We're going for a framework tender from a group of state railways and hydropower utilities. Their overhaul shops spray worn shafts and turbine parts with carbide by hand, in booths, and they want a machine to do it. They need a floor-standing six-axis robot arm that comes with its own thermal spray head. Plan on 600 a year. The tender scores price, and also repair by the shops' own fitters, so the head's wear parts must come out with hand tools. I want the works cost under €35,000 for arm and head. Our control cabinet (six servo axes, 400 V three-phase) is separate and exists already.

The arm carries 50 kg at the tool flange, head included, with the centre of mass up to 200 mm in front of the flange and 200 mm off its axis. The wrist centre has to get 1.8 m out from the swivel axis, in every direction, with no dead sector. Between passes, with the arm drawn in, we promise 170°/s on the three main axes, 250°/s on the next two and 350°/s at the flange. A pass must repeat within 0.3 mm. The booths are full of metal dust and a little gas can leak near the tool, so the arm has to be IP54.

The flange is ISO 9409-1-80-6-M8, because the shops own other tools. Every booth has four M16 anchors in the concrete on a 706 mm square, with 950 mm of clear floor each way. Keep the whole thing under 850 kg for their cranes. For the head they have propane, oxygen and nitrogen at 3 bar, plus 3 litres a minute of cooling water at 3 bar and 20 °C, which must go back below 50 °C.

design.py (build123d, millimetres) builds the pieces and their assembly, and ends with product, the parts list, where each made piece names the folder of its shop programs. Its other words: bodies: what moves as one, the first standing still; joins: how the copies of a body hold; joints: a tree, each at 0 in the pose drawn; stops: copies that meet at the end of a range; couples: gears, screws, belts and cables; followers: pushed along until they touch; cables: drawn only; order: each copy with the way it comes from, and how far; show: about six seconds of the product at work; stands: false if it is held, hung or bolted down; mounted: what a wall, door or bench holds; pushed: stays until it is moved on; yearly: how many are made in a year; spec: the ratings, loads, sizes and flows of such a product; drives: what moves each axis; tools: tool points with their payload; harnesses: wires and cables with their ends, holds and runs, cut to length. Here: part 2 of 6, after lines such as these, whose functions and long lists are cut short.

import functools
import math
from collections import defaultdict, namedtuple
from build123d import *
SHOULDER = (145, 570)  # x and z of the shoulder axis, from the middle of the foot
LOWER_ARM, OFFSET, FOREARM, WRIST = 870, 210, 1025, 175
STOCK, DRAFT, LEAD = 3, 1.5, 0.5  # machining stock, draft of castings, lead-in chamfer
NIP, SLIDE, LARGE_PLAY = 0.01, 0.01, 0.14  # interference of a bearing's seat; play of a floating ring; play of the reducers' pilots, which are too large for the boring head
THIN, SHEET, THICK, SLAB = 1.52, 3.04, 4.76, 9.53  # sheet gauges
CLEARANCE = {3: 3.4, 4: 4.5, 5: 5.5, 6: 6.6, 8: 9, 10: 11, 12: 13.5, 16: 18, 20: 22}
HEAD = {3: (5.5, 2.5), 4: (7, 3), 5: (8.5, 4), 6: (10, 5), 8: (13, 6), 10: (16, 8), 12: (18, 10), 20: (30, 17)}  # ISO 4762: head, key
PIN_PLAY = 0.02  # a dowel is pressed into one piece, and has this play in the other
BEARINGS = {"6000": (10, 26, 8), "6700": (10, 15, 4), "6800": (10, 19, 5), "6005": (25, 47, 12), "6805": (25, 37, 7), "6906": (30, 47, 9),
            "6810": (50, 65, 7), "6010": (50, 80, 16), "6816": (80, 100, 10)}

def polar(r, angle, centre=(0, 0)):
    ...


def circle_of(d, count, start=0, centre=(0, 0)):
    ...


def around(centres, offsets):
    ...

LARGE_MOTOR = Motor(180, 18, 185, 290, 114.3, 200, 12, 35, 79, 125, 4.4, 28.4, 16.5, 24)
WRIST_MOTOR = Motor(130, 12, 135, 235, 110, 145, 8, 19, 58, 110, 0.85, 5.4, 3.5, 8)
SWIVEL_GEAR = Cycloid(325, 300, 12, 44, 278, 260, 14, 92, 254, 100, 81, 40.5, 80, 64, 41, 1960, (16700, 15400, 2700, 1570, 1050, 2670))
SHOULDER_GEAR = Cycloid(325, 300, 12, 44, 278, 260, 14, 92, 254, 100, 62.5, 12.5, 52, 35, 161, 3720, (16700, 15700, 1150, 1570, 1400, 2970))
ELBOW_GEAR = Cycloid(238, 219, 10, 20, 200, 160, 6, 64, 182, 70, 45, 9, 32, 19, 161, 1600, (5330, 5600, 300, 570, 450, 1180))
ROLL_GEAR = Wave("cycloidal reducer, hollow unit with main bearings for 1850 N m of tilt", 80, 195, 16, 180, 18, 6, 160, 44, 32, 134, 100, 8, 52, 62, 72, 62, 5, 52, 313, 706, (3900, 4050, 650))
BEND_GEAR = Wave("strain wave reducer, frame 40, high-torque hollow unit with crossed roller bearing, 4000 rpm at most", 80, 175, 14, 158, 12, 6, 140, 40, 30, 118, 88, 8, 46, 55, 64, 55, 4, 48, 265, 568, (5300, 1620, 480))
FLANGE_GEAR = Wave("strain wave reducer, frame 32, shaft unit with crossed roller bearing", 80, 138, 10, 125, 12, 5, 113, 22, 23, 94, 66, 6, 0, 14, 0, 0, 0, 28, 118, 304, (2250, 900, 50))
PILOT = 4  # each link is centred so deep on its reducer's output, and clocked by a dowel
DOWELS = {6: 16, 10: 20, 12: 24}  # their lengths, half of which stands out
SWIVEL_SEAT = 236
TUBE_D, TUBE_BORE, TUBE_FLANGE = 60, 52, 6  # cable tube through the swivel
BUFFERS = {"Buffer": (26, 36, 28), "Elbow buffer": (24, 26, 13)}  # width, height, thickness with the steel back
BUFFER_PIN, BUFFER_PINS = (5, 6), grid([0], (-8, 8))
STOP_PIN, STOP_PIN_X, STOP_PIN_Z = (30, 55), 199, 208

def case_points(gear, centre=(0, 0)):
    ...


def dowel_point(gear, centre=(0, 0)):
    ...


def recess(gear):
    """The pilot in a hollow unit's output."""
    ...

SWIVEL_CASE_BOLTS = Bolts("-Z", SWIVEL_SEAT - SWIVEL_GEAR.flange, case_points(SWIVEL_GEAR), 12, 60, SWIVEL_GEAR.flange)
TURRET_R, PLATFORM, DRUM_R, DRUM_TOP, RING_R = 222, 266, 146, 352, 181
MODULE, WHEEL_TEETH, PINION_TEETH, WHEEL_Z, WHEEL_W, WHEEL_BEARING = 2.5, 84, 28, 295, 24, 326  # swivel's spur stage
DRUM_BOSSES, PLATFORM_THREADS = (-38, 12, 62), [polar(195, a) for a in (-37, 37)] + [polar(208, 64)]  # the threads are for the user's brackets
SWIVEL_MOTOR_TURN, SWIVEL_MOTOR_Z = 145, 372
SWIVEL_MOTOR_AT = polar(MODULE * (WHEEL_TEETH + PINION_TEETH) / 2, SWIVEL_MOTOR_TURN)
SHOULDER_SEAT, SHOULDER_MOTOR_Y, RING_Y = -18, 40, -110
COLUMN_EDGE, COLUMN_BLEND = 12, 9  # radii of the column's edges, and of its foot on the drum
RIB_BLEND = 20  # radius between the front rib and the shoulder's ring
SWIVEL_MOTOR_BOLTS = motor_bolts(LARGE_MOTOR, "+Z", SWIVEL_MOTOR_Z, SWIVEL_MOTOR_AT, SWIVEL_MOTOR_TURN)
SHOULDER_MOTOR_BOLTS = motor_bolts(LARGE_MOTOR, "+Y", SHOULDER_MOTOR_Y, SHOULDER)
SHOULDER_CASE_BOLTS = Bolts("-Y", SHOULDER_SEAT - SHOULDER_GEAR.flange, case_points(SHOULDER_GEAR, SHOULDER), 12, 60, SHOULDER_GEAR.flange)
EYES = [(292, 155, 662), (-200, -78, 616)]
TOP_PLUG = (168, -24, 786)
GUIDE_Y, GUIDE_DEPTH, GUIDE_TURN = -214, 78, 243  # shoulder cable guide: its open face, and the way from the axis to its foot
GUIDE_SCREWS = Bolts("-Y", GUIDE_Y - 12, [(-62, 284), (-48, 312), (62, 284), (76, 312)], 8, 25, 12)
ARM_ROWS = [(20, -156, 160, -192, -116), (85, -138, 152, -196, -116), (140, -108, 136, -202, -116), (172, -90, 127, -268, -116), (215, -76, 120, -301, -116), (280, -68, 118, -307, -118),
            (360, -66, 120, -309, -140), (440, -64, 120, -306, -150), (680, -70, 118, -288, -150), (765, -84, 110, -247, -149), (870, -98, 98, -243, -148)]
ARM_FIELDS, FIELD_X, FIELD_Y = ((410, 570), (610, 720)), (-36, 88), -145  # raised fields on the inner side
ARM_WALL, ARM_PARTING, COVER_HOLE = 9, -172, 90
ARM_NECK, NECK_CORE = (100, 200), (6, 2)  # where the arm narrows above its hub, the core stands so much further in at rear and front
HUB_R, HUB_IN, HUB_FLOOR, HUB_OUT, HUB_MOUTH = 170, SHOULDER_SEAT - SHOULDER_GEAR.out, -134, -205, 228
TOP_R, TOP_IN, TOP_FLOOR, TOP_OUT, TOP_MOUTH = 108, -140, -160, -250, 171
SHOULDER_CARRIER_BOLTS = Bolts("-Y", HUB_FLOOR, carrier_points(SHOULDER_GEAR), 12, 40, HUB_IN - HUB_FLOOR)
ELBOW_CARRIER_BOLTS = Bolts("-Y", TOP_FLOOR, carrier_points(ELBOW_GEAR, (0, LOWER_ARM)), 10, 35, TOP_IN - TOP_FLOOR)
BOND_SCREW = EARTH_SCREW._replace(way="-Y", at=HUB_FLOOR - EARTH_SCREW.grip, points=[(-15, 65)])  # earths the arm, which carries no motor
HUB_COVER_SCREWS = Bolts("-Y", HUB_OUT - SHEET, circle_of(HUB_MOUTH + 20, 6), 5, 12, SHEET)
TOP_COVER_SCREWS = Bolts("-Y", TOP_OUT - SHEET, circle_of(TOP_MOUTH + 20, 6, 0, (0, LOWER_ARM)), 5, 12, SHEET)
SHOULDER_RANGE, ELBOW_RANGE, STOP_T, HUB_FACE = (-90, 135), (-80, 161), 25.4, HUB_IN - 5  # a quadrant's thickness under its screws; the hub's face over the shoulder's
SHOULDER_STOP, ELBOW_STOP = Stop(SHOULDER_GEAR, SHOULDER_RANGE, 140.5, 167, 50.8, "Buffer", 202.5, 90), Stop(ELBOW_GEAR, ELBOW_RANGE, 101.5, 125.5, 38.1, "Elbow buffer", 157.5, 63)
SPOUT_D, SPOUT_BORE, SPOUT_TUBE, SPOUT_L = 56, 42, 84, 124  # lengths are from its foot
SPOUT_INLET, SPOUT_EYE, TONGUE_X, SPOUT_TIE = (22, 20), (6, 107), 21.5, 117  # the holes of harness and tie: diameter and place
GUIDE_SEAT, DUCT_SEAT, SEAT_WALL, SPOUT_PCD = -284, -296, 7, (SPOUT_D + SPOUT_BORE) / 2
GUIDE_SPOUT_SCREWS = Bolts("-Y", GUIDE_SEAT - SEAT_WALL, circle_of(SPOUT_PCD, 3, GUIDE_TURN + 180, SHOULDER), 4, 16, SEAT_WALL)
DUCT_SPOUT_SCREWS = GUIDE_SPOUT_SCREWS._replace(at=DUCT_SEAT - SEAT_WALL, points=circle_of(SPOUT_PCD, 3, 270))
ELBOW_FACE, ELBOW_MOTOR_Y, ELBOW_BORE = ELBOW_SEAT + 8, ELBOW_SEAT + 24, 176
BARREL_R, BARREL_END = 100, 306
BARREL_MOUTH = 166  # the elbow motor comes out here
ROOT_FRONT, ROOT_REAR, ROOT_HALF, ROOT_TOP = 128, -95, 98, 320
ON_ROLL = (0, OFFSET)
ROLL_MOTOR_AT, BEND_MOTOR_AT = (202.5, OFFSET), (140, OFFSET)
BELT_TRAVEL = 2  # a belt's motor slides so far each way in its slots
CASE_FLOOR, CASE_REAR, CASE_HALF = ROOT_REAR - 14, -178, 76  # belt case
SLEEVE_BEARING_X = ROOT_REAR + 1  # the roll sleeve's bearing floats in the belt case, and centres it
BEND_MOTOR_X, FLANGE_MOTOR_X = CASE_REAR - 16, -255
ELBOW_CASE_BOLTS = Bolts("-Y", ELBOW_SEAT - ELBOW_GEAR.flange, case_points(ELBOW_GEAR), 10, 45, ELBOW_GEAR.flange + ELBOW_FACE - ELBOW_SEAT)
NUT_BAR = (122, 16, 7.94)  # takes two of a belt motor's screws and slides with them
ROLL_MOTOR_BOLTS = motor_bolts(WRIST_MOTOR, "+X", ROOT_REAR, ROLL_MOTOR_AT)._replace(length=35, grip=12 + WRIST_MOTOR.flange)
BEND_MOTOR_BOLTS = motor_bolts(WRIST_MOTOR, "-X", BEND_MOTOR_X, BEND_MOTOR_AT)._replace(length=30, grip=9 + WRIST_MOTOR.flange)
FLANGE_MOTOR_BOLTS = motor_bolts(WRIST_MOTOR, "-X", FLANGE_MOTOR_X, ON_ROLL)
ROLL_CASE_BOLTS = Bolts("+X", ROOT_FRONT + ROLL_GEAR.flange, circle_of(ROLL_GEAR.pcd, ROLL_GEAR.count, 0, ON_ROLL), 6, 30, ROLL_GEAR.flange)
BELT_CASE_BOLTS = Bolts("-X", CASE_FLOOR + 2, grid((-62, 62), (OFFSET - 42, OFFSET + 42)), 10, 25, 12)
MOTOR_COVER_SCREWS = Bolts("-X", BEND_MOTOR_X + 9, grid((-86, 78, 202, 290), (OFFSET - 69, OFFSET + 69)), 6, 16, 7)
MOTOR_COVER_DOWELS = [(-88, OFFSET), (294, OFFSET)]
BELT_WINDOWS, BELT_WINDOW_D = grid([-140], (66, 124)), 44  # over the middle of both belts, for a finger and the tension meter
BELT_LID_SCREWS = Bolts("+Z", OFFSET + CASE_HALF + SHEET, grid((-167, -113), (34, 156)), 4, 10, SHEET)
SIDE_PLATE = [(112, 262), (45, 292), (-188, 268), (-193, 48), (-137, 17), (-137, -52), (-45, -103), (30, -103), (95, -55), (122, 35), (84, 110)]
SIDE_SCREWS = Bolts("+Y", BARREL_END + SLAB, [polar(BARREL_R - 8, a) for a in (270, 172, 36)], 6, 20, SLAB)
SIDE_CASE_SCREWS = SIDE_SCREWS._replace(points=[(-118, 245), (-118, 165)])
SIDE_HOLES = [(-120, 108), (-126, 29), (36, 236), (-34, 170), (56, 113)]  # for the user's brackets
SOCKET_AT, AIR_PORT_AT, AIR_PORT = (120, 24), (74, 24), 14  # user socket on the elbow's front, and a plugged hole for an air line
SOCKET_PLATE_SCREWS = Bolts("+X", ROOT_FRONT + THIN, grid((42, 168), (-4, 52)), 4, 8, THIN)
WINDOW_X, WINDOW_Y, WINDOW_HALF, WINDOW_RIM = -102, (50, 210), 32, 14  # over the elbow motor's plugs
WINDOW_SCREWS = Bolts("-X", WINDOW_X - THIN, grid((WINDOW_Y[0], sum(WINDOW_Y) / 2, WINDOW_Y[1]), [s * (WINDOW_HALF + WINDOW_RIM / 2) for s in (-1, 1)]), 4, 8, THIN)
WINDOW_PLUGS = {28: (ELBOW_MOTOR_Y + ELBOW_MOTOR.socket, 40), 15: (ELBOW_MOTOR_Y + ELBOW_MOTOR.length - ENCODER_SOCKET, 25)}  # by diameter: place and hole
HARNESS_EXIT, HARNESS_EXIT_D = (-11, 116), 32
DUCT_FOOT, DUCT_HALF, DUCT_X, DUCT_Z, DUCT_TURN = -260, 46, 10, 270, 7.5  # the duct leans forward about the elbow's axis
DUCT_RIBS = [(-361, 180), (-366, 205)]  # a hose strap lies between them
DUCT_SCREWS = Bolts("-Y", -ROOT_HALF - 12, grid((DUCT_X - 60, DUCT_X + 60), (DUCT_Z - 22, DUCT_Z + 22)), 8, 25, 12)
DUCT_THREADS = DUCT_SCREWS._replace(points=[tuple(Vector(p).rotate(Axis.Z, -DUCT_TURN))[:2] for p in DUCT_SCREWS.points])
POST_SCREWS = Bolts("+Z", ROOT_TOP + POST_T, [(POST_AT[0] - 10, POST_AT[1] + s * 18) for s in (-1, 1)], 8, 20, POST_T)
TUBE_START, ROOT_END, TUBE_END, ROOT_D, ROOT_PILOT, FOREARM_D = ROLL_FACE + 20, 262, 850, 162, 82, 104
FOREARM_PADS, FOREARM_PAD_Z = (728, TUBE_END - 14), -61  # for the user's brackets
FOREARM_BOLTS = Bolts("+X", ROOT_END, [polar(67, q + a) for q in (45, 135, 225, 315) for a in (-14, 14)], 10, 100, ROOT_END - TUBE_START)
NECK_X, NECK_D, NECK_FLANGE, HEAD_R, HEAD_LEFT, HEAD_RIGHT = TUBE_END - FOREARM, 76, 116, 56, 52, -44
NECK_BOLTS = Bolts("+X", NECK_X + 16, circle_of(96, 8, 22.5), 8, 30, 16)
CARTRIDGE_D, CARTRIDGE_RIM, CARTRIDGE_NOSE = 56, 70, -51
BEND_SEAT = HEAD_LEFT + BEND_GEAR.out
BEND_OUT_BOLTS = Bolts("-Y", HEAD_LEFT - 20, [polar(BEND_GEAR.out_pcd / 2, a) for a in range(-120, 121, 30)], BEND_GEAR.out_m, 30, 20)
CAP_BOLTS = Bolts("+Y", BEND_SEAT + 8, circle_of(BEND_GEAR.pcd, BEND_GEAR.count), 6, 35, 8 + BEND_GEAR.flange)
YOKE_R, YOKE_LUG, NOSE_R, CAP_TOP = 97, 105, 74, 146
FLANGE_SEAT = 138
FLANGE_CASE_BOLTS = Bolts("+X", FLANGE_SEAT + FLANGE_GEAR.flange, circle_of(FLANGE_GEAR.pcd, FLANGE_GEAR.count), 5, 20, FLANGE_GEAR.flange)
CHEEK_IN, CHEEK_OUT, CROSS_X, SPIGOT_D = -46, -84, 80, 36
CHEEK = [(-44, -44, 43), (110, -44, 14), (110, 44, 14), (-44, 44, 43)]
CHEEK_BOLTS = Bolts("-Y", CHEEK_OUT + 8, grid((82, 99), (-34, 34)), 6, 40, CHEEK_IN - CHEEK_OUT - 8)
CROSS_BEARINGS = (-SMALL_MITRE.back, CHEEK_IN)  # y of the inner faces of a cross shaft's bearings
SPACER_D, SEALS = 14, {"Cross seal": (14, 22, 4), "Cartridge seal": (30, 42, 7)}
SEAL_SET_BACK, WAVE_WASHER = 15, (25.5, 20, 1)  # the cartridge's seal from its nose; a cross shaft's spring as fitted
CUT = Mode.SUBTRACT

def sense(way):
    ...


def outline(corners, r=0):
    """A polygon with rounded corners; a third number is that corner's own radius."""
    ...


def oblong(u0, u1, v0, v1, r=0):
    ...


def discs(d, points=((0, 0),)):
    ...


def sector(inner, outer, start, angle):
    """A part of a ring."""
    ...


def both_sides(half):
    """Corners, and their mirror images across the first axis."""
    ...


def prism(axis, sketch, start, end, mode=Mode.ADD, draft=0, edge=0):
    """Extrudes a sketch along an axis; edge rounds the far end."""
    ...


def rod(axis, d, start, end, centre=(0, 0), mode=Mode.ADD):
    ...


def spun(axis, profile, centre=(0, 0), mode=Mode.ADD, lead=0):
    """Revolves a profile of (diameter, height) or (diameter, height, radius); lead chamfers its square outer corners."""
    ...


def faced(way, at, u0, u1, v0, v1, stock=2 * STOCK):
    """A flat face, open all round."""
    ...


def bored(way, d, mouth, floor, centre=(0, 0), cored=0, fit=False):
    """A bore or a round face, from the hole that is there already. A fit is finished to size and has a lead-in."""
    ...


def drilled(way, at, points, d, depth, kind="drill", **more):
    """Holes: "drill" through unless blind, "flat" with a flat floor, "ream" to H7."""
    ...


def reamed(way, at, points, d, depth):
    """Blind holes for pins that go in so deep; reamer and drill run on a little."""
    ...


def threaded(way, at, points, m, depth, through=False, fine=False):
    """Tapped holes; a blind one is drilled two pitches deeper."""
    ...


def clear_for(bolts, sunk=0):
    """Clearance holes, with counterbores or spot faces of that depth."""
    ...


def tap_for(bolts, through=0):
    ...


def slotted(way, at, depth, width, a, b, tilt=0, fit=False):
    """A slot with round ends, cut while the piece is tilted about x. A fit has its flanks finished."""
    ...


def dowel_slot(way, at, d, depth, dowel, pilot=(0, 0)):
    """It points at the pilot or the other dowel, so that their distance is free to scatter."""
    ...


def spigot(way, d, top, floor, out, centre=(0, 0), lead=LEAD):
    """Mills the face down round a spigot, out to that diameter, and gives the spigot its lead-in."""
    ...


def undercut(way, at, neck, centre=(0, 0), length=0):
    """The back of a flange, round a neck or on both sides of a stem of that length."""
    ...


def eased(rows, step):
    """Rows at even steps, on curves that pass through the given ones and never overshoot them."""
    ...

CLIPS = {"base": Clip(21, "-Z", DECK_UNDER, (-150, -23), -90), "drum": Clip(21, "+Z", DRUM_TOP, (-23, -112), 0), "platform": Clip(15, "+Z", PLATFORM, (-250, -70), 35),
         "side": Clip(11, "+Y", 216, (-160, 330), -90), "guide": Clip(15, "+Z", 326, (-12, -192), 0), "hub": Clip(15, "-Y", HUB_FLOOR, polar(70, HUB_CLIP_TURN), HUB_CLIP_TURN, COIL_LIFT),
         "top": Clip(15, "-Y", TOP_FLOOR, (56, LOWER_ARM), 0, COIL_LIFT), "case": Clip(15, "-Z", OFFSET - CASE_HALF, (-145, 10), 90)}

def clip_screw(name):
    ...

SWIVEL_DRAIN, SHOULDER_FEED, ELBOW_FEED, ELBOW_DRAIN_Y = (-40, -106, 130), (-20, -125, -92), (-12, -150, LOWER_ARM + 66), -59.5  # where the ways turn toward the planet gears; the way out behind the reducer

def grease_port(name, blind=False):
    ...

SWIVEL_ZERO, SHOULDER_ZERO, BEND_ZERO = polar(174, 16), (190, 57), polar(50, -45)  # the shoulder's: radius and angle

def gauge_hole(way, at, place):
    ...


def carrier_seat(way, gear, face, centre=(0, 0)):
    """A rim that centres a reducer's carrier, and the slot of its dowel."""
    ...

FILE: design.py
# ================================================================ turret
def turret_outside():
    x, z = SHOULDER
    with BuildPart() as turret:
        with BuildSketch(mode=Mode.PRIVATE) as platform:
            Circle(TURRET_R)
            with PolarLocations(TURRET_R - 8, 2, -50, 184):  # lugs
                RectangleRounded(48, 84, 12)
            add(outline([(20, 205), (-275, 228), (-275, -100), (-80, -186)], 25))
        prism("Z", platform.sketch, SWIVEL_SEAT - STOCK, PLATFORM, edge=4)
        prism("Z", oblong(-100, 100, -TURRET_R - 1, GUIDE_Y - 2), SWIVEL_SEAT - STOCK, PLATFORM, CUT)
        spun("Z", [(0, PLATFORM - 8), (2 * DRUM_R + 30, PLATFORM - 2), (2 * DRUM_R, PLATFORM + 2, 8), (2 * DRUM_R - 6, DRUM_TOP, 12), (0, DRUM_TOP)])
        prism("Z", discs(20, [polar(DRUM_R + 4, a) for a in DRUM_BOSSES]), PLATFORM - 4, PLATFORM + 14, edge=3)
        prism("Y", outline([(-250, PLATFORM - 6, 0), (-95, PLATFORM - 6, 0), (-130, 330), (-135, 440), (-185, 440), (-250, 385)], 16), 200, 216)  # cable guard, and the rib at its rear
        prism("Z", oblong(-266, -244, 192, 222, 9), PLATFORM - 6, 328, edge=6)
        prism("Z", Pos(*SWIVEL_MOTOR_AT) * Rot(0, 0, SWIVEL_MOTOR_TURN) * oblong(-94, 94, -94, 94, 51), PLATFORM - 6, SWIVEL_MOTOR_Z + STOCK)
        with BuildPart() as column:  # with the front rib, it carries the shoulder's whole torque
            prism("Y", outline([(46, 300, COLUMN_EDGE), (128, 300, COLUMN_EDGE), (138, 375, 40), (215, 420, 0), (46, 440, 0)]), RING_Y + 11, 30)
            fillet(column.edges().filter_by(Plane.XZ).sort_by(Axis.Z)[:-2], COLUMN_EDGE)
        fillet(turret.edges(Select.NEW), COLUMN_BLEND)
        with BuildPart() as housing:
            prism("Z", oblong(100, 166, -78, -20, 10), PLATFORM - 6, 400)
            spun("Y", [(0, RING_Y), (2 * RING_R, RING_Y, 3), (2 * RING_R, 0, 6), (344, 4), (338, 16, 6), (280, 18, 8), (268, SHOULDER_MOTOR_Y + STOCK), (0, SHOULDER_MOTOR_Y + STOCK)], SHOULDER)
            fillet(housing.edges(Select.NEW), RIB_BLEND)
        with BuildSketch(mode=Mode.PRIVATE) as shroud:
            add(discs(350, [SHOULDER]))
            add(discs(304, [SHOULDER]), mode=CUT)
            add(oblong(x - 25, x + 200, z - 200, z + 45), mode=Mode.INTERSECT)
        prism("Y", shroud.sketch, -4, 72, edge=5)
        prism("Y", oblong(EYES[0][0] - 29, EYES[0][0] + 29, 603, EYES[0][2] + 2, 6), -8, EYES[0][1] + 30, edge=5)  # lifting lugs
        prism("X", oblong(EYES[1][1] - 25, EYES[1][1] + 27, 560, EYES[1][2] + 2, 6), -20, EYES[1][0] - 30, edge=5)
        prism("Z", oblong(TOP_PLUG[0] - 26, TOP_PLUG[0] + 22, TOP_PLUG[1] - 24, TOP_PLUG[1] + 20, 6), 740, TOP_PLUG[2] + 2, edge=3)
        prism("Y", discs(44, [polar(176, a, SHOULDER) for a in (SHOULDER_ZERO[1], 180 - SHOULDER_ZERO[1])]), RING_Y + 9, -45, edge=6)
        prism("Z", oblong(-80, 92, GUIDE_Y - STOCK, -176, 6), SWIVEL_SEAT + 4, CLIPS["guide"].at)  # pad of the cable guide
    return turret.part


def turret_room():
    with BuildPart() as room:
        spun("Z", [(0, 200), (252, 200), (252, 247), (228, 247), (228, WHEEL_BEARING, 3), (58, WHEEL_BEARING), (58, 380), (0, 380)])
        spun("Z", [(0, 274), (106, 274, 8), (106, 400), (0, 400)], SWIVEL_MOTOR_AT)
        spun("Y", [(0, -140), (344, -140), (342, SHOULDER_SEAT - STOCK, 5), (252, SHOULDER_SEAT - STOCK), (252, -6), (240, 2), (106, 8), (106, 80), (0, 80)], SHOULDER)
    return room.part


def make_turret():
    with BuildPart() as turret:
        add(turret_outside())
        add(turret_room(), mode=CUT)
        faced("-Z", SWIVEL_SEAT, -277, 230, -232, 230, STOCK)
        bored("-Z", SWIVEL_GEAR.pilot + LARGE_PLAY, SWIVEL_SEAT, SWIVEL_SEAT + SWIVEL_GEAR.depth + 1, cored=228, fit=True)
        bored("-Z", BEARINGS["6816"][1] + SLIDE, WHEEL_BEARING, WHEEL_BEARING + 10, cored=58, fit=True)  # the ring slides in with the wheel
        bored("-Z", 92, WHEEL_BEARING + 10, WHEEL_BEARING + 12, cored=58)
        bored("-Z", 75, WHEEL_BEARING + 12, WHEEL_BEARING + 20, cored=58, fit=True)
        bored("-Z", TUBE_D + 4, WHEEL_BEARING + 20, DRUM_TOP + 1, cored=58)
        tap_for(SWIVEL_CASE_BOLTS)
        bored("-Z", STOP_PIN[0] - 3 * NIP, SWIVEL_SEAT, STOP_PIN_Z + STOP_PIN[1], (STOP_PIN_X, 0), fit=True)
        drilled("-Z", SWIVEL_SEAT, [SWIVEL_ZERO], 6, PLATFORM - SWIVEL_SEAT, "ream")
        threaded("-Z", SWIVEL_SEAT, PLATFORM_THREADS, 8, PLATFORM - SWIVEL_SEAT, True)
        bored("+Z", 225, SWIVEL_MOTOR_Z + STOCK, SWIVEL_MOTOR_Z, SWIVEL_MOTOR_AT, 106)
        bored("+Z", LARGE_MOTOR.pilot, SWIVEL_MOTOR_Z, SWIVEL_MOTOR_Z - 10, SWIVEL_MOTOR_AT, 106, True)
        tap_for(SWIVEL_MOTOR_BOLTS)
        for x, y, z in EYES:
            drilled("+Z", z + 2, [(x, y)], 42, 2, "flat")
            threaded("+Z", z, [(x, y)], 20, 34)
        drilled("+Z", TOP_PLUG[2] + 2, [TOP_PLUG[:2]], 20, 2, "flat")
        threaded("+Z", TOP_PLUG[2], [TOP_PLUG[:2]], 10, 12)
        for name in ("swivel in", "shoulder out"):
            grease_port(name)
        for name in ("drum", "platform", "side", "guide"):
            tap_for(clip_screw(name))
        bored("-Y", 331, SHOULDER_SEAT - STOCK, SHOULDER_SEAT, SHOULDER, 240)
        bored("-Y", SHOULDER_GEAR.pilot + LARGE_PLAY, SHOULDER_SEAT, SHOULDER_SEAT + SHOULDER_GEAR.depth + 1, SHOULDER, 244, True)
        for bolts in stop_bolts(SHOULDER_STOP, SHOULDER_CASE_BOLTS):
            tap_for(bolts)
        drilled("-Y", RING_Y + 9, [polar(*SHOULDER_ZERO, SHOULDER)], 6, 57, "ream")
        faced("-Y", GUIDE_Y, -82, 94, SWIVEL_SEAT, 328, STOCK)
        tap_for(GUIDE_SCREWS)
        bored("+Y", 238, SHOULDER_MOTOR_Y + STOCK, SHOULDER_MOTOR_Y, SHOULDER, 106)
        bored("+Y", LARGE_MOTOR.pilot, SHOULDER_MOTOR_Y, SHOULDER_MOTOR_Y - 10, SHOULDER, 106, True)
        tap_for(SHOULDER_MOTOR_BOLTS)
    return turret.part


def guide_sketch(inset, reach):
    """The shoulder guide's head on the axis, and its leg."""
    with BuildSketch() as sketch:
        add(discs(150 - 2 * inset))
        add(oblong(0, reach, inset - 40, 40 - inset, 16))
        fillet([v for v in sketch.vertices() if 40 < v.X < 80 and abs(v.Y) > 1], 20)
    return Pos(*SHOULDER) * Rot(0, 0, GUIDE_TURN) * sketch.sketch


def shoulder_guide_outside():
    with BuildPart() as guide:
        prism("Y", guide_sketch(0, 305), GUIDE_Y + 2, GUIDE_Y - GUIDE_DEPTH, draft=DRAFT, edge=10)
        prism("Y", outline([(-82, 270), (70, 270), (97, 326), (-55, 326)], 8), GUIDE_Y + 2, GUIDE_SCREWS.at - 2, draft=DRAFT)
    return guide.part


def shoulder_guide_room():
    with BuildPart() as room:
        prism("Y", guide_sketch(7, 298), GUIDE_Y + 2, GUIDE_Y - GUIDE_DEPTH + 7, draft=DRAFT, edge=6)
        prism("Y", guide_sketch(7, 298), GUIDE_Y + 2, GUIDE_Y + 32, draft=5)
        prism("Y", discs(SPOUT_D + 10, [SHOULDER]), GUIDE_SEAT - 3, GUIDE_SEAT + 2, CUT, 10)  # pad of the spout
    return room.part


def make_shoulder_guide():
    with BuildPart() as guide:
        add(shoulder_guide_outside())
        add(shoulder_guide_room(), mode=CUT)
        faced("+Y", GUIDE_Y, -84, 222, 268, 647, 2)
        drilled("+Y", GUIDE_Y, GUIDE_SCREWS.points, CLEARANCE[8], GUIDE_SCREWS.grip + 2)
        bored("+Y", SPOUT_D + 0.2, GUIDE_SEAT + 2, GUIDE_SEAT, SHOULDER)
        drilled("-Y", GUIDE_SCREWS.at - 2, GUIDE_SCREWS.points, 15, 2, "flat")
        clear_for(GUIDE_SPOUT_SCREWS, 1)
    return guide.part


def harness_spout_blank():
    return ring(SPOUT_D, SPOUT_BORE, SPOUT_L, LEAD)


def make_harness_spout():
    with BuildPart() as spout:
        add(harness_spout_blank())
        faced("+Z", SPOUT_TUBE, -SPOUT_D / 2 - 1, TONGUE_X, -SPOUT_D / 2 - 1, SPOUT_D / 2 + 1, SPOUT_L - SPOUT_TUBE)
        for d, z in (SPOUT_INLET, SPOUT_EYE):
            drilled("+X", SPOUT_D / 2, [(0, z)], d, 10)
        threaded("-Z", 0, circle_of(SPOUT_PCD, 3, 180), GUIDE_SPOUT_SCREWS.m, 11)
    return spout.part


# ================================================================ lower arm
def arm_beam(rows, r):
    sections, slope = [], math.tan(math.radians(DRAFT))
    for z, rear, front, outer, inner in eased(rows, 22):
        a, b = slope * (ARM_PARTING - outer), slope * (inner - ARM_PARTING)
        corners = [(rear, ARM_PARTING, 0), (rear + a, outer), (front - a, outer), (front, ARM_PARTING, 0), (front - b, inner), (rear + b, inner)]
        sections.append(Pos(0, 0, z) * outline(corners, r).face())
    loft(sections)


def cast_rim(gear, face, foot):
    return [(0, face + STOCK), (gear.carrier - 12, face + STOCK), (gear.carrier - 8, face + PILOT + 2), (gear.body - 6, face + PILOT + 2), (gear.body - 4, foot)]


def dog_sketch(stop, centre=(0, 0)):
    """It takes what the range, the quadrant and the buffers leave of a turn. Each flank meets its buffer flat, and covers it."""
    angle, pad = 360 - (stop.span[1] - stop.span[0] + 2) - 90, BUFFERS[stop.buffer][2]
    with BuildSketch() as dog:
        add(sector(stop.inner + 1, math.hypot(stop.outer, pad) - 0.8, stop.dog - angle / 2, angle))
        for s in (-1, 1):
            add(Rot(0, 0, stop.dog + s * angle / 2) * oblong(0, 2 * stop.outer, -pad, pad), mode=CUT)
        fillet(dog.vertices(), 1.5)
    return Pos(*centre) * dog.sketch


def lower_arm_outside():
    with BuildPart() as arm:
        arm_beam(ARM_ROWS, 16)
        spun("Y", [*cast_rim(SHOULDER_GEAR, HUB_IN, HUB_FACE), (2 * HUB_R - 2.5, HUB_FACE), (2 * HUB_R, ARM_PARTING), (2 * HUB_R - 2, -183, 14), (284, HUB_OUT - STOCK), (0, HUB_OUT - STOCK)])
        spun("Y", [*cast_rim(ELBOW_GEAR, TOP_IN, TOP_IN), (2 * TOP_R - 2, TOP_IN), (2 * TOP_R, ARM_PARTING), (2 * TOP_R - 5, TOP_OUT - STOCK), (0, TOP_OUT - STOCK)], (0, LOWER_ARM))
        prism("Y", oblong(48, 110, 222, 276, 8), -130, -108, draft=3, edge=3)  # pad
        prism("Z", outline([(112, -286), (117.5, -286), (120.5, ARM_PARTING), (119.5, -133), (112, -133)]), 233, 238)  # seam across the front
        for span in ARM_FIELDS:
            prism("Y", oblong(*FIELD_X, *span, 12), FIELD_Y - 10, FIELD_Y, draft=3, edge=2)
        prism("Y", discs(44, [polar(TOP_R, ELBOW_STOP.dog, (0, LOWER_ARM))]), ARM_PARTING, TOP_IN - 3, draft=DRAFT, edge=4)  # the horn carries the elbow's dog
        prism("Y", discs(44, [polar(TOP_R, ELBOW_STOP.dog, (0, LOWER_ARM))]), ARM_PARTING, TOP_OUT + 6, draft=DRAFT, edge=12)
        prism("Y", dog_sketch(SHOULDER_STOP), HUB_FACE - 1, SHOULDER_CASE_BOLTS.at - 14, draft=1)
        prism("Y", dog_sketch(ELBOW_STOP, (0, LOWER_ARM)), TOP_IN - 4, ELBOW_CASE_BOLTS.at - 12, draft=1)
        prism("Y", Pos(0, LOWER_ARM) * (discs(42, [polar(TOP_R, ELBOW_STOP.dog)]) - discs(2 * ELBOW_STOP.inner)), TOP_IN - 4, ELBOW_CASE_BOLTS.at - ELBOW_STOP.t - 2, draft=1)  # its foot
    return arm.part


def lower_arm_room():
    w = ARM_WALL
    side = lambda z, k: w + 2 + NECK_CORE[k] * (ARM_NECK[0] < z < ARM_NECK[1])
    rows = [(z + w * (100 < z < 250), rear + side(z, 0), front - side(z, 1), outer + w + 2 * (z < 150), min(inner - w, HUB_FLOOR - 5) - 7 * (z > 750)) for z, rear, front, outer, inner in ARM_ROWS]
    with BuildPart() as room:
        arm_beam(rows, 6)
        for span in ARM_FIELDS:  # the core follows them, so that the wall stays even
            prism("Y", oblong(*FIELD_X, *span, 20), FIELD_Y - 21, FIELD_Y - w, draft=40)
        spun("Y", [(0, HUB_FLOOR - STOCK), (318, HUB_FLOOR - STOCK, 6), (318, -176, 6), (278, HUB_OUT + 15), (HUB_MOUTH, HUB_OUT + 15), (HUB_MOUTH, HUB_OUT - STOCK), (HUB_MOUTH - 4, -250), (0, -250)])
        spun("Y", [(0, TOP_FLOOR - STOCK), (192, TOP_FLOOR - STOCK, 6), (192, TOP_OUT + 17, 6), (TOP_MOUTH, TOP_OUT + 17), (TOP_MOUTH, TOP_OUT - STOCK), (TOP_MOUTH - 4, -295), (0, -295)], (0, LOWER_ARM))
    return room.part


def make_lower_arm():
    with BuildPart() as arm:
        add(lower_arm_outside())
        add(lower_arm_room(), mode=CUT)
        for centre, gear, inner, floor, outer, mouth in (((0, 0), SHOULDER_GEAR, HUB_IN, HUB_FLOOR, HUB_OUT, HUB_MOUTH), ((0, LOWER_ARM), ELBOW_GEAR, TOP_IN, TOP_FLOOR, TOP_OUT, TOP_MOUTH)):
            carrier_seat("+Y", gear, inner, centre)
            bored("-Y", mouth + 42, outer - STOCK - 1, outer, centre, mouth - 4)
            bored("-Y", mouth - 4, floor - STOCK, floor, centre)
        for bolts in (SHOULDER_CARRIER_BOLTS, ELBOW_CARRIER_BOLTS):
            clear_for(bolts)
        for bolts in (HUB_COVER_SCREWS, TOP_COVER_SCREWS, BOND_SCREW, clip_screw("hub"), clip_screw("top")):
            tap_for(bolts)
        for name, face, feed in (("shoulder in", HUB_IN, SHOULDER_FEED), ("elbow in", TOP_IN, ELBOW_FEED)):
            drilled("+Y", face, [feed[::2]], 12, face - feed[1] + 4, "flat")
            grease_port(name, True)
        reamed("+Y", HUB_FACE, [polar(*SHOULDER_ZERO)], 6, 11)
        gauge_hole("-X", -TOP_R, (ELBOW_FEED[1], LOWER_ARM))
    return arm.part


def stop_bolts(stop, bolts):
    """A reducer's case screws: the plain ones, and the four long ones through the quadrant."""
    first = round(stop.quadrant / 360 * len(bolts.points))
    through = bolts.points[first:first + 4]
    return bolts._replace(points=[p for p in bolts.points if p not in through]), bolts._replace(points=through, at=bolts.at - STOP_T, grip=bolts.grip + STOP_T, length=int(round(bolts.length + STOP_T, -1)))


def buffer_seats(stop):
    """The way that each end of a quadrant looks, and the buffer's place on it."""
    width, height, _ = BUFFERS[stop.buffer]
    return [(way, (stop.inner + width / 2, stop.t - height / 2)) for way in ("-X", "-Y")]


def stop_quadrant(stop):
    screws = case_points(stop.gear)[:4]
    with BuildPart() as quadrant:
        prism("Z", sector(stop.inner, stop.outer, 0, 90), 0, stop.t)
        for x, y in screws:  # pockets for their heads, open toward the reducer
            slotted("+Z", stop.t, stop.t - STOP_T, HEAD[stop.gear.m][0] + 2, polar(stop.inner - 8, math.degrees(math.atan2(y, x))), (x, y))
        drilled("+Z", STOP_T, screws, CLEARANCE[stop.gear.m], STOP_T)
        for way, place in buffer_seats(stop):
            drilled(way, 0, around([place], BUFFER_PINS), BUFFER_PIN[0], BUFFER_PIN[1] + 2, "ream")
    return quadrant.part


def make_shoulder_stop():
    return stop_quadrant(SHOULDER_STOP)


def make_elbow_stop():
    return stop_quadrant(ELBOW_STOP)


def arm_cover(mouth):
    """One of two halves, which close round the harness and its spout."""
    return flat(sector(COVER_HOLE / 2, mouth / 2 + 20, -90, 180), SHEET, discs(CLEARANCE[5], circle_of(mouth + 20, 6, -60)[:3]))


def make_shoulder_cover():
    return arm_cover(HUB_MOUTH)


def make_elbow_cover():
    return arm_cover(TOP_MOUTH)


# ================================================================ elbow
def window_sketch(rim):
    return oblong(WINDOW_Y[0] - rim, WINDOW_Y[1] + rim, -WINDOW_HALF - rim, WINDOW_HALF + rim, 16)


def elbow_housing_outside():
    with BuildPart() as housing:
        prism("X", oblong(-ROOT_HALF, ROOT_HALF, 88, ROOT_TOP, 8), ROOT_REAR - STOCK, ROOT_FRONT + STOCK)
        prism("Y", outline([(-60, 30), (-60, 94), (ROOT_FRONT - 1, 94), (ROOT_FRONT - 1, -36), (100, -60), (40, -60)], 5), -50, 286, edge=4)  # wiring box
        prism("X", oblong(28, 182, -16, 64, 6), ROOT_FRONT - 5, ROOT_FRONT + STOCK)
        prism("Y", outline([(ROOT_FRONT - 6, 30, 0), (ROOT_FRONT + STOCK, 50, 0), (ROOT_FRONT + STOCK, 100, 0), (ROOT_FRONT - 6, 100, 0)]), -10, 10)  # rib under the forearm's root
        rod("Y", ELBOW_GEAR.od + 14, ELBOW_FACE - STOCK, -ROOT_HALF - 1, mode=CUT)
        spun("Y", [(0, ELBOW_FACE - STOCK), (ELBOW_GEAR.od, ELBOW_FACE - STOCK), (ELBOW_GEAR.od, -42, 4), (2 * BARREL_R, -42, 6), (2 * BARREL_R, BARREL_END + STOCK), (0, BARREL_END + STOCK)])
        prism("Y", Rot(0, 0, -DUCT_TURN) * oblong(DUCT_X - 72, DUCT_X + 72, DUCT_Z - 42, DUCT_Z + 34, 6), -ROOT_HALF + 8, -ROOT_HALF - STOCK)
        prism("X", window_sketch(WINDOW_RIM), -80, WINDOW_X - STOCK)
    return housing.part


def elbow_housing_room():
    with BuildPart() as room:
        prism("X", oblong(-ROOT_HALF + 10, ROOT_HALF - 10, 98, ROOT_TOP - 14, 12), ROOT_REAR + 16, ROOT_FRONT - 22)
        rod("Y", ELBOW_GEAR.od + 34, -44, -ROOT_HALF, mode=CUT)
        prism("Y", discs(24, DUCT_THREADS.points), -ROOT_HALF, -ROOT_HALF + 24, CUT)
        spun("Y", [(0, -120), (ELBOW_BORE - 6, -120), (ELBOW_BORE - 6, -46), (182, -40), (182, BARREL_END - 20), (BARREL_MOUTH, BARREL_END - 18), (BARREL_MOUTH, 350), (0, 350)])
        prism("Y", oblong(0, ROOT_FRONT - 10, -30, 85, 8), -36, 274)
        prism("Z", oblong(-50, 100, -36, 86, 10), 40, 110)
        rod("X", ROLL_GEAR.body - 6, 90, 170, ON_ROLL)
        rod("X", 90, ROOT_REAR, 58, ON_ROLL, CUT)  # a tunnel keeps the harness off the roll sleeve
        rod("X", 74, 70, -140, ON_ROLL)
        rod("X", 44, 100, 170, SOCKET_AT)
        rod("X", AIR_PORT + 8, 100, 170, AIR_PORT_AT)
        prism("Y", Rot(0, 0, -DUCT_TURN) * oblong(DUCT_X - 38, DUCT_X + 38, DUCT_Z - 32, DUCT_Z + 24, 14), -70, -140)  # ways of the harness
        prism("X", window_sketch(0), -60, -140)
    return room.part


def make_elbow_housing():
    with BuildPart() as housing:
        add(elbow_housing_outside())
        add(elbow_housing_room(), mode=CUT)
        faced("+X", ROOT_FRONT, -ROOT_HALF - 4, 184, -18, ROOT_TOP + 1, STOCK)
        bored("+X", ROLL_GEAR.body + LARGE_PLAY, ROOT_FRONT, ROOT_FRONT - ROLL_GEAR.depth - 1, ON_ROLL, ROLL_GEAR.body - 6, True)
        tap_for(ROLL_CASE_BOLTS)
        tap_for(SOCKET_PLATE_SCREWS, 10)
        faced("-X", ROOT_REAR, -ROOT_HALF - 1, ROOT_HALF + 1, 87, ROOT_TOP + 1, STOCK)
        bored("-X", BEARINGS["6010"][1] + 2, ROOT_REAR, SLEEVE_BEARING_X + 2, ON_ROLL, 74)  # clear of the roll sleeve's bearing
        tap_for(BELT_CASE_BOLTS, 16)
        bored("-X", HARNESS_EXIT_D, ROOT_REAR, ROOT_REAR + 17, HARNESS_EXIT)
        faced("-X", WINDOW_X, WINDOW_Y[0] - 15, WINDOW_Y[1] + 15, -WINDOW_HALF - 15, WINDOW_HALF + 15, STOCK)
        tap_for(WINDOW_SCREWS)
        bored("-Y", ELBOW_GEAR.od + 8, ELBOW_FACE - STOCK, ELBOW_FACE, cored=ELBOW_BORE - 6)
        bored("-Y", ELBOW_BORE, ELBOW_FACE, -40, cored=ELBOW_BORE - 6, fit=True)
        tap_for(ELBOW_CASE_BOLTS)
        faced("-Y", -ROOT_HALF, -34, ROOT_FRONT - 5, DUCT_Z - 56, ROOT_TOP, STOCK)
        tap_for(DUCT_THREADS)
        bored("+Y", 2 * BARREL_R + 8, BARREL_END + STOCK, BARREL_END, cored=BARREL_MOUTH)
        tap_for(SIDE_SCREWS)
        tap_for(POST_SCREWS, 15)
        grease_port("elbow out")
        gauge_hole("-X", -ELBOW_GEAR.od / 2, (-49, 0))
        gauge_hole("+Z", ROOT_TOP, (ROOT_FRONT - 10, 0))
    return housing.part


def make_window_cover():
    """One of two halves, which close round the elbow motor's plugs."""
    half = window_sketch(WINDOW_RIM) & oblong(0, BARREL_END, 0, BARREL_R)
    return flat(half, THIN, discs(CLEARANCE[4], WINDOW_SCREWS.points[1::2]), *[discs(hole, [(y, 0)]) for y, hole in WINDOW_PLUGS.values()])


def make_side_plate():
    with BuildPart() as plate:
        prism("Z", outline(SIDE_PLATE, 12), 0, SLAB)
        prism("Z", discs(7, SIDE_SCREWS.points + SIDE_CASE_SCREWS.points + SIDE_HOLES), 0, SLAB, CUT)
    return plate.part


def duct_sketch(w):
    """The elbow duct from the front, less a wall of w."""
    end = -ROOT_HALF - 4 + 5 * w
    return outline([(DUCT_FOOT - w, w - 46, 14), (DUCT_FOOT - w, 75, 40), (-304 - w, 190, 40), (-306 - w, DUCT_Z - 38 + w, 14 + w), (end, DUCT_Z - 38 + w, 0), (end, DUCT_Z + 34 - w, 0),
                    (-374 + w, DUCT_Z + 50 - w, 58 - w), (-364 + w, 180, 100), (-308 + w, 55, 40), (-304 + w, w - 46, 22 - w)])


def elbow_duct_outside():
    with BuildPart() as duct:
        for s in (-1, 1):
            prism("X", duct_sketch(0), DUCT_X, DUCT_X + s * DUCT_HALF, draft=DRAFT, edge=12)
            prism("X", oblong(DUCT_SCREWS.at - 3, -ROOT_HALF + 4, DUCT_Z - 42, DUCT_Z + 38, 4), DUCT_X, DUCT_X + s * 72, draft=1)
            for y, z in DUCT_RIBS:
                prism("X", oblong(y - 4, y + 24, z - 5, z + 5, 3), DUCT_X, DUCT_X + s * (DUCT_HALF + 2), draft=DRAFT)
    return duct.part


def elbow_duct_room():
    with BuildPart() as room:
        for s in (-1, 1):
            prism("X", duct_sketch(6), DUCT_X, DUCT_X + s * (DUCT_HALF - 6), draft=DRAFT, edge=7)
        spun("Y", [(0, DUCT_FOOT - 16), (34, DUCT_FOOT - 16), (34, DUCT_FOOT + 30), (0, DUCT_FOOT + 32)], (DUCT_X, 0))
        prism("X", outline([(-320, -50), (DUCT_SEAT + 2, -50), (DUCT_SEAT + 2, 32), (-320, 58)]), DUCT_X - DUCT_HALF, DUCT_X + DUCT_HALF, CUT)  # pad of the spout
    return room.part


def make_elbow_duct():
    with BuildPart() as duct:
        add(elbow_duct_outside())
        add(elbow_duct_room(), mode=CUT)
        faced("+Y", -ROOT_HALF, DUCT_X - 73, DUCT_X + 73, DUCT_Z - 43, DUCT_Z + 39, 4)
        drilled("+Y", -ROOT_HALF, DUCT_SCREWS.points, CLEARANCE[8], 16)
        undercut("+Y", DUCT_SCREWS.at, 102, (DUCT_X, DUCT_Z), 90)
        bored("+Y", SPOUT_D + 0.2, DUCT_FOOT, DUCT_SEAT)
        clear_for(DUCT_SPOUT_SCREWS, 4)
    return duct.part


def tension_slots(bolts, face, back):
    """Slots for a belt motor's screws from its seat, and pockets for their nut bars from the back."""
    way, seat = "+-"[sense(bolts.way) > 0] + "X", bolts.at - sense(bolts.way) * bolts.grip
    for y, z in bolts.points:
        slotted(bolts.way, face, abs(face - seat) + 0.5, 8.5, (y - BELT_TRAVEL, z), (y + BELT_TRAVEL, z))
    for y, z in nut_bar_points(bolts):
        reach = NUT_BAR[0] / 2 + BELT_TRAVEL - 6
        slotted(way, back, abs(back - seat), NUT_BAR[1] + 1, (y - reach, z), (y + reach, z))


def nut_bar_points(bolts):
    return [(sum(y for y, _ in bolts.points) / 4, z) for _, z in bolts.points[1:3]]


def make_nut_bar():
    length, width, t = NUT_BAR
    with BuildPart() as bar:
        prism("Z", oblong(-length / 2, length / 2, -width / 2, width / 2, 6), 0, t)
        threaded("+Z", t, [(x, 0) for x, _ in circle_of(WRIST_MOTOR.pcd, 4, 45)[:2]], WRIST_MOTOR.m, t, True)
    return bar.part

MOTOR_WINDOW = WRIST_MOTOR.pilot + 2 * BELT_TRAVEL + 1


def belt_case_outside():
    with BuildPart() as case:
        prism("X", oblong(-ROOT_HALF - 2, BARREL_END + 4, OFFSET - CASE_HALF - 4, OFFSET + CASE_HALF + 4, 10), ROOT_REAR + STOCK, CASE_REAR - STOCK, draft=1)
        prism("X", oblong(-78, BARREL_END - 22, OFFSET - 62, OFFSET + 62, 14), CASE_REAR - STOCK, CASE_FLOOR, CUT, DRAFT, 3)
    return case.part


def make_belt_case():
    with BuildPart() as case:
        add(belt_case_outside())
        for way, at in (("+X", ROOT_REAR), ("-X", CASE_REAR)):
            faced(way, at, -ROOT_HALF - 2, BARREL_END + 5, OFFSET - 80, OFFSET + 80, STOCK)
        bored("+X", MOTOR_WINDOW, ROOT_REAR, CASE_FLOOR - 1, ROLL_MOTOR_AT)
        bored("+X", BEARINGS["6010"][1] + SLIDE, ROOT_REAR, CASE_FLOOR - 1, ON_ROLL, fit=True)
        tension_slots(ROLL_MOTOR_BOLTS, ROOT_REAR, CASE_FLOOR - 2)
        clear_for(BELT_CASE_BOLTS, 2)
        tap_for(MOTOR_COVER_SCREWS)
        reamed("-X", CASE_REAR, MOTOR_COVER_DOWELS, 6, DOWELS[6] / 2)
        faced("+Y", BARREL_END, CASE_REAR, ROOT_REAR, OFFSET - 80, OFFSET + 80, 4)
        tap_for(SIDE_CASE_SCREWS)
        faced("-Z", OFFSET - CASE_HALF, CASE_REAR, ROOT_REAR, -ROOT_HALF - 2, BARREL_END, 4)
        tap_for(clip_screw("case"))
        faced("+Z", OFFSET + CASE_HALF, CASE_REAR, ROOT_REAR, -ROOT_HALF - 2, BARREL_END, 4)
        for centre in BELT_WINDOWS:
            bored("+Z", BELT_WINDOW_D, OFFSET + CASE_HALF, OFFSET + 59, centre)
        tap_for(BELT_LID_SCREWS)
    return case.part


def make_belt_lid():
    (x0, y0), *_, (x1, y1) = BELT_LID_SCREWS.points
    return flat(oblong(x0 - 7, x1 + 7, y0 - 7, y1 + 7, 6), SHEET, discs(CLEARANCE[4], BELT_LID_SCREWS.points))


def motor_cover_outside():
    with BuildPart() as cover:
        prism("X", oblong(-ROOT_HALF - 1, BARREL_END - 2, OFFSET - CASE_HALF - 1, OFFSET + CASE_HALF + 1, 10), CASE_REAR + STOCK, BEND_MOTOR_X - 2, draft=DRAFT)
        prism("X", oblong(-67, 67, OFFSET - 67, OFFSET + 67, 14), BEND_MOTOR_X, FLANGE_MOTOR_X - STOCK, draft=DRAFT)
        spun("X", [(0, CASE_REAR + 4), (100, CASE_REAR + 4), (105, FLANGE_MOTOR_X - 4), (0, FLANGE_MOTOR_X - 4)], ON_ROLL, CUT)
    return cover.part


def make_motor_cover():
    with BuildPart() as cover:
        add(motor_cover_outside())
        faced("+X", CASE_REAR, -ROOT_HALF - 2, BARREL_END, OFFSET - 78, OFFSET + 78, STOCK)
        faced("-X", FLANGE_MOTOR_X, -68, 68, OFFSET - 68, OFFSET + 68, STOCK)
        faced("-X", BEND_MOTOR_X, BEND_MOTOR_AT[0] - 69, BEND_MOTOR_AT[0] + 69, OFFSET - 78, OFFSET + 78, 2)
        bored("-X", WRIST_MOTOR.pilot, FLANGE_MOTOR_X, FLANGE_MOTOR_X + 10, ON_ROLL, 102, True)
        bored("-X", MOTOR_WINDOW, BEND_MOTOR_X, CASE_REAR + 1, BEND_MOTOR_AT)
        tap_for(FLANGE_MOTOR_BOLTS)
        tension_slots(BEND_MOTOR_BOLTS, BEND_MOTOR_X, CASE_REAR)
        drilled("+X", CASE_REAR, MOTOR_COVER_DOWELS[:1], 6 + PIN_PLAY, CASE_REAR - BEND_MOTOR_X + 2, "ream")
        dowel_slot("+X", CASE_REAR, 6, DOWELS[6] / 2 + 1, MOTOR_COVER_DOWELS[1], MOTOR_COVER_DOWELS[0])
        grease_port("coupling")
        clear_for(MOTOR_COVER_SCREWS, 11)
    return cover.part


# ================================================================ forearm and wrist
def draft_ends(axis, start, end):
    """Gives draft to the end faces of what lies along the parting, z = 0."""
    back = 100 * math.tan(math.radians(DRAFT))
    prism("XY"[axis == "X"], outline([(start, 0), (start + back, 100), (end - back, 100), (end, 0), (end - back, -100), (start + back, -100)]), -100, 100, Mode.INTERSECT)


def forearm_outside():
    with BuildPart() as arm:
        spun("X", [(0, TUBE_START - 5), (ROOT_D + 6, TUBE_START - 5), (ROOT_D + 6, TUBE_START + 14, 3), (ROOT_D, TUBE_START + 18), (ROOT_D - 2, ROOT_END + 2), (FOREARM_D + 4, ROOT_END + 3),
                   (FOREARM_D, 480), (FOREARM_D, TUBE_END - 50, 40), (NECK_FLANGE, TUBE_END - 26, 10), (NECK_FLANGE, TUBE_END + 5), (0, TUBE_END + 5)])
        draft_ends("X", TUBE_START - 4.5, TUBE_END + 4)
        fin = outline(both_sides([(ROOT_END - 20, 78), (ROOT_END + 22, 78, 40), (ROOT_END + 110, 56, 200), (520, 46)]))
        for s in (-1, 1):  # ribs between the bolts' pockets
            prism("Z", fin, 0, s * 19, draft=10)
        for s in (-1, 1):
            loft([Plane.YZ.offset(x) * outline([(-24, s * 30, 0), (24, s * 30, 0), (17, s * h), (-17, s * h)], 8).face() for x, h in ((ROOT_END - 20, 78), (ROOT_END + 22, 78), (ROOT_END + 110, 57), (520, 46))], ruled=True)
        for x in FOREARM_PADS:
            prism("Z", oblong(x - 10, x + 10, -30, 30, 5), -20, FOREARM_PAD_Z, draft=2, edge=2)
    return arm.part


def forearm_room():
    with BuildPart() as room:
        spun("X", [(0, TUBE_START - 52), (76, TUBE_START - 50), (76, TUBE_START + 10), (88, TUBE_START + 24), (88, TUBE_END - 56), (62, TUBE_END - 28), (62, TUBE_END + 50), (0, TUBE_END + 52)])
    return room.part


def make_forearm():
    with BuildPart() as arm:
        add(forearm_outside())
        add(forearm_room(), mode=CUT)
        bored("-X", ROOT_D + 14, TUBE_START - 5, TUBE_START, cored=76)
        bored("-X", ROOT_PILOT, TUBE_START, TUBE_START + 5, cored=76, fit=True)
        drilled("-X", TUBE_START, FOREARM_BOLTS.points, CLEARANCE[10], FOREARM_BOLTS.grip + 3)
        bored("+X", NECK_FLANGE + 8, TUBE_END + 4, TUBE_END, cored=62)
        bored("+X", CARTRIDGE_RIM, TUBE_END, TUBE_END - 5, cored=62, fit=True)
        tap_for(NECK_BOLTS._replace(at=NECK_BOLTS.at + FOREARM))
        gauge_hole("+Z", ROOT_D / 2 + 3, (TUBE_START + 7, 0))
        for way in ("+Y", "+Z", "-Y", "-Z"):  # seats of the screws' heads
            slotted(way, sense(way) * 82, 26, 17, (ROOT_END + 8.5, -24.5), (ROOT_END + 8.5, 24.5), 45)
    return arm.part


def wrist_head_outside():
    with BuildPart() as head:
        rod("X", NECK_D, NECK_X, -20)
        for axis, d, start, end in (("Y", 2 * HEAD_R, HEAD_RIGHT - 4, HEAD_LEFT + PILOT + 3), ("Y", 60, -57, 0), ("X", NECK_FLANGE, NECK_X - 4, NECK_BOLTS.at + 3.5)):
            with BuildPart():
                rod(axis, d, start - 1, end + 1)
                draft_ends(axis, start, end)
    return head.part


def wrist_head_room():
    with BuildPart() as room:
        spun("Y", [(0, -29.5), (62, -29.5), (62, 90), (0, 92)])
        spun("X", [(0, NECK_X - 42), (50, NECK_X - 40), (50, -124), (58, -118), (58, -5), (0, -5)])
    return room.part


def make_wrist_head():
    with BuildPart() as head:
        add(wrist_head_outside())
        add(wrist_head_room(), mode=CUT)
        bored("+Y", 2 * HEAD_R + 8, HEAD_LEFT + PILOT + 3, HEAD_LEFT + PILOT, cored=62)
        spigot("+Y", recess(BEND_GEAR) - 0.02, HEAD_LEFT + PILOT, HEAD_LEFT, 2 * HEAD_R + 4)
        dowel_slot("+Y", HEAD_LEFT, 6, DOWELS[6] / 2 + 1, dowel_point(BEND_GEAR))
        bored("+Y", 26 - NIP, -29.5, CROSS_BEARINGS[0] - 8, fit=True)
        bored("-Y", 66, -58, CROSS_BEARINGS[1] - 8)
        spigot("-Y", BEARINGS["6810"][0], CROSS_BEARINGS[1] - 8, CHEEK_IN - 1, 2 * HEAD_R + 4)  # trunnion of the cheek's bearing, and its shoulder
        spigot("-Y", 55, CHEEK_IN - 1, HEAD_RIGHT, 2 * HEAD_R + 4, lead=0)
        reamed("-Y", HEAD_RIGHT, [BEND_ZERO], 6, 8)
        bored("-Y", 26 + SLIDE, CROSS_BEARINGS[1] - 8, CROSS_BEARINGS[1] + WAVE_WASHER[2], fit=True)
        drilled("-Y", CROSS_BEARINGS[1], [(0, 0)], SEALS["Cross seal"][1], 8, "ream")
        drilled("-Y", HEAD_RIGHT, BEND_OUT_BOLTS.points, 14, BEND_OUT_BOLTS.at - HEAD_RIGHT, "flat")
        drilled("+Y", HEAD_LEFT, BEND_OUT_BOLTS.points, CLEARANCE[8], BEND_OUT_BOLTS.grip)
        bored("-X", NECK_FLANGE + 8, NECK_X - 4, NECK_X, cored=50)
        bored("-X", CARTRIDGE_RIM, NECK_X, NECK_X + 5, cored=50, fit=True)
        bored("-X", CARTRIDGE_D, NECK_X + 5, -118, cored=50, fit=True)
        drilled("-X", NECK_X, NECK_BOLTS.points, CLEARANCE[8], NECK_BOLTS.grip)
        undercut("-X", NECK_BOLTS.at, NECK_D + 5)
        grease_port("bend out")
    return head.part


def wrist_yoke_outside():
    front = FLANGE_CASE_BOLTS.at
    with BuildPart() as yoke:
        spun("Y", [(0, 46), (2 * YOKE_R, 46, 6), (2 * YOKE_R, BEND_SEAT + 2), (0, BEND_SEAT + 2)])
        prism("Y", outline(both_sides([(20, 92, 0), (100, 72, 30), (front - 12, 40, 10)])), 49, BEND_SEAT - 5, edge=7)
        prism("Y", outline(both_sides([(HEAD_R + 3, 12, 6), (92, 57, 10), (114, 57, 0)])), CHEEK_IN - STOCK, 56)
        spun("X", [(0, 111), (2 * NOSE_R - 8, 111, 5), (2 * NOSE_R, 128, 10), (2 * NOSE_R, front, 2), (0, front)])
        prism("Y", discs(22, [polar(YOKE_R - 3, YOKE_LUG)]), 54, BEND_SEAT - 5, edge=3)
        prism("Y", outline(both_sides([(80, 32), (front - 16, 20)]), 5), BEND_SEAT - 8, BEND_SEAT - 1, edge=3)  # rib from the round cover to the nose
        for s in (-1, 1):  # blends between body and side
            prism("X", outline([(30, s * 50), (30, s * 57.5), (48.5, s * 57.5, 9), (48.5, s * 67), (52, s * 67), (52, s * 50)]), 94, 104)
    return yoke.part


def wrist_yoke_room():
    with BuildPart() as room:
        spun("Y", [(0, 20), (2 * HEAD_R + 5, 20), (2 * HEAD_R + 5, 50), (BEND_GEAR.body + 3, 50), (BEND_GEAR.body + 3, 71), (BEND_GEAR.od - 6, 71), (BEND_GEAR.od - 6, 120), (0, 120)])
        spun("X", [(0, 64), (26, 64), (40, 70), (40, 118), (FLANGE_GEAR.body - 6, 118), (FLANGE_GEAR.body - 6, 180), (0, 180)])
    return room.part


def make_wrist_yoke():
    with BuildPart() as yoke:
        add(wrist_yoke_outside())
        add(wrist_yoke_room(), mode=CUT)
        bored("+Y", 2 * YOKE_R + 8, BEND_SEAT + 2, BEND_SEAT - 0.5, cored=BEND_GEAR.od - 6)
        bored("+Y", BEND_GEAR.od + LARGE_PLAY, BEND_SEAT - 0.5, BEND_SEAT - BEND_GEAR.flange, cored=BEND_GEAR.body, fit=True)
        tap_for(CAP_BOLTS)
        bored("+X", FLANGE_GEAR.od + 1, FLANGE_CASE_BOLTS.at, FLANGE_SEAT, cored=FLANGE_GEAR.body - 6)
        bored("+X", FLANGE_GEAR.body + LARGE_PLAY, FLANGE_SEAT, FLANGE_SEAT - FLANGE_GEAR.depth - 0.5, cored=40, fit=True)
        tap_for(FLANGE_CASE_BOLTS)
        faced("-Y", CHEEK_IN, 54, 110.5, -60, 60, STOCK)
        bored("-Y", SPIGOT_D, CHEEK_IN, -6, (CROSS_X, 0), fit=True)
        tap_for(CHEEK_BOLTS)
        for name in ("flange in", "flange out"):
            grease_port(name)
        gauge_hole("+Z", NOSE_R, (FLANGE_SEAT - 5, 0))
    return yoke.part


def wrist_cheek_outside():
    with BuildPart() as cheek:
        prism("Y", outline(CHEEK), CHEEK_IN + 2, CHEEK_OUT - 2, draft=1)
        spun("Y", [(0, CHEEK_IN + 2), (SPIGOT_D + 7, CHEEK_IN + 2), (SPIGOT_D + 5, CROSS_BEARINGS[0] + 2), (0, CROSS_BEARINGS[0] + 2)], (CROSS_X, 0))
        prism("Y", oblong(-25, CROSS_X + 25, -25, 25, 24), CHEEK_OUT - 2, -56, CUT, 2, 1.5)  # the belt's room
    return cheek.part
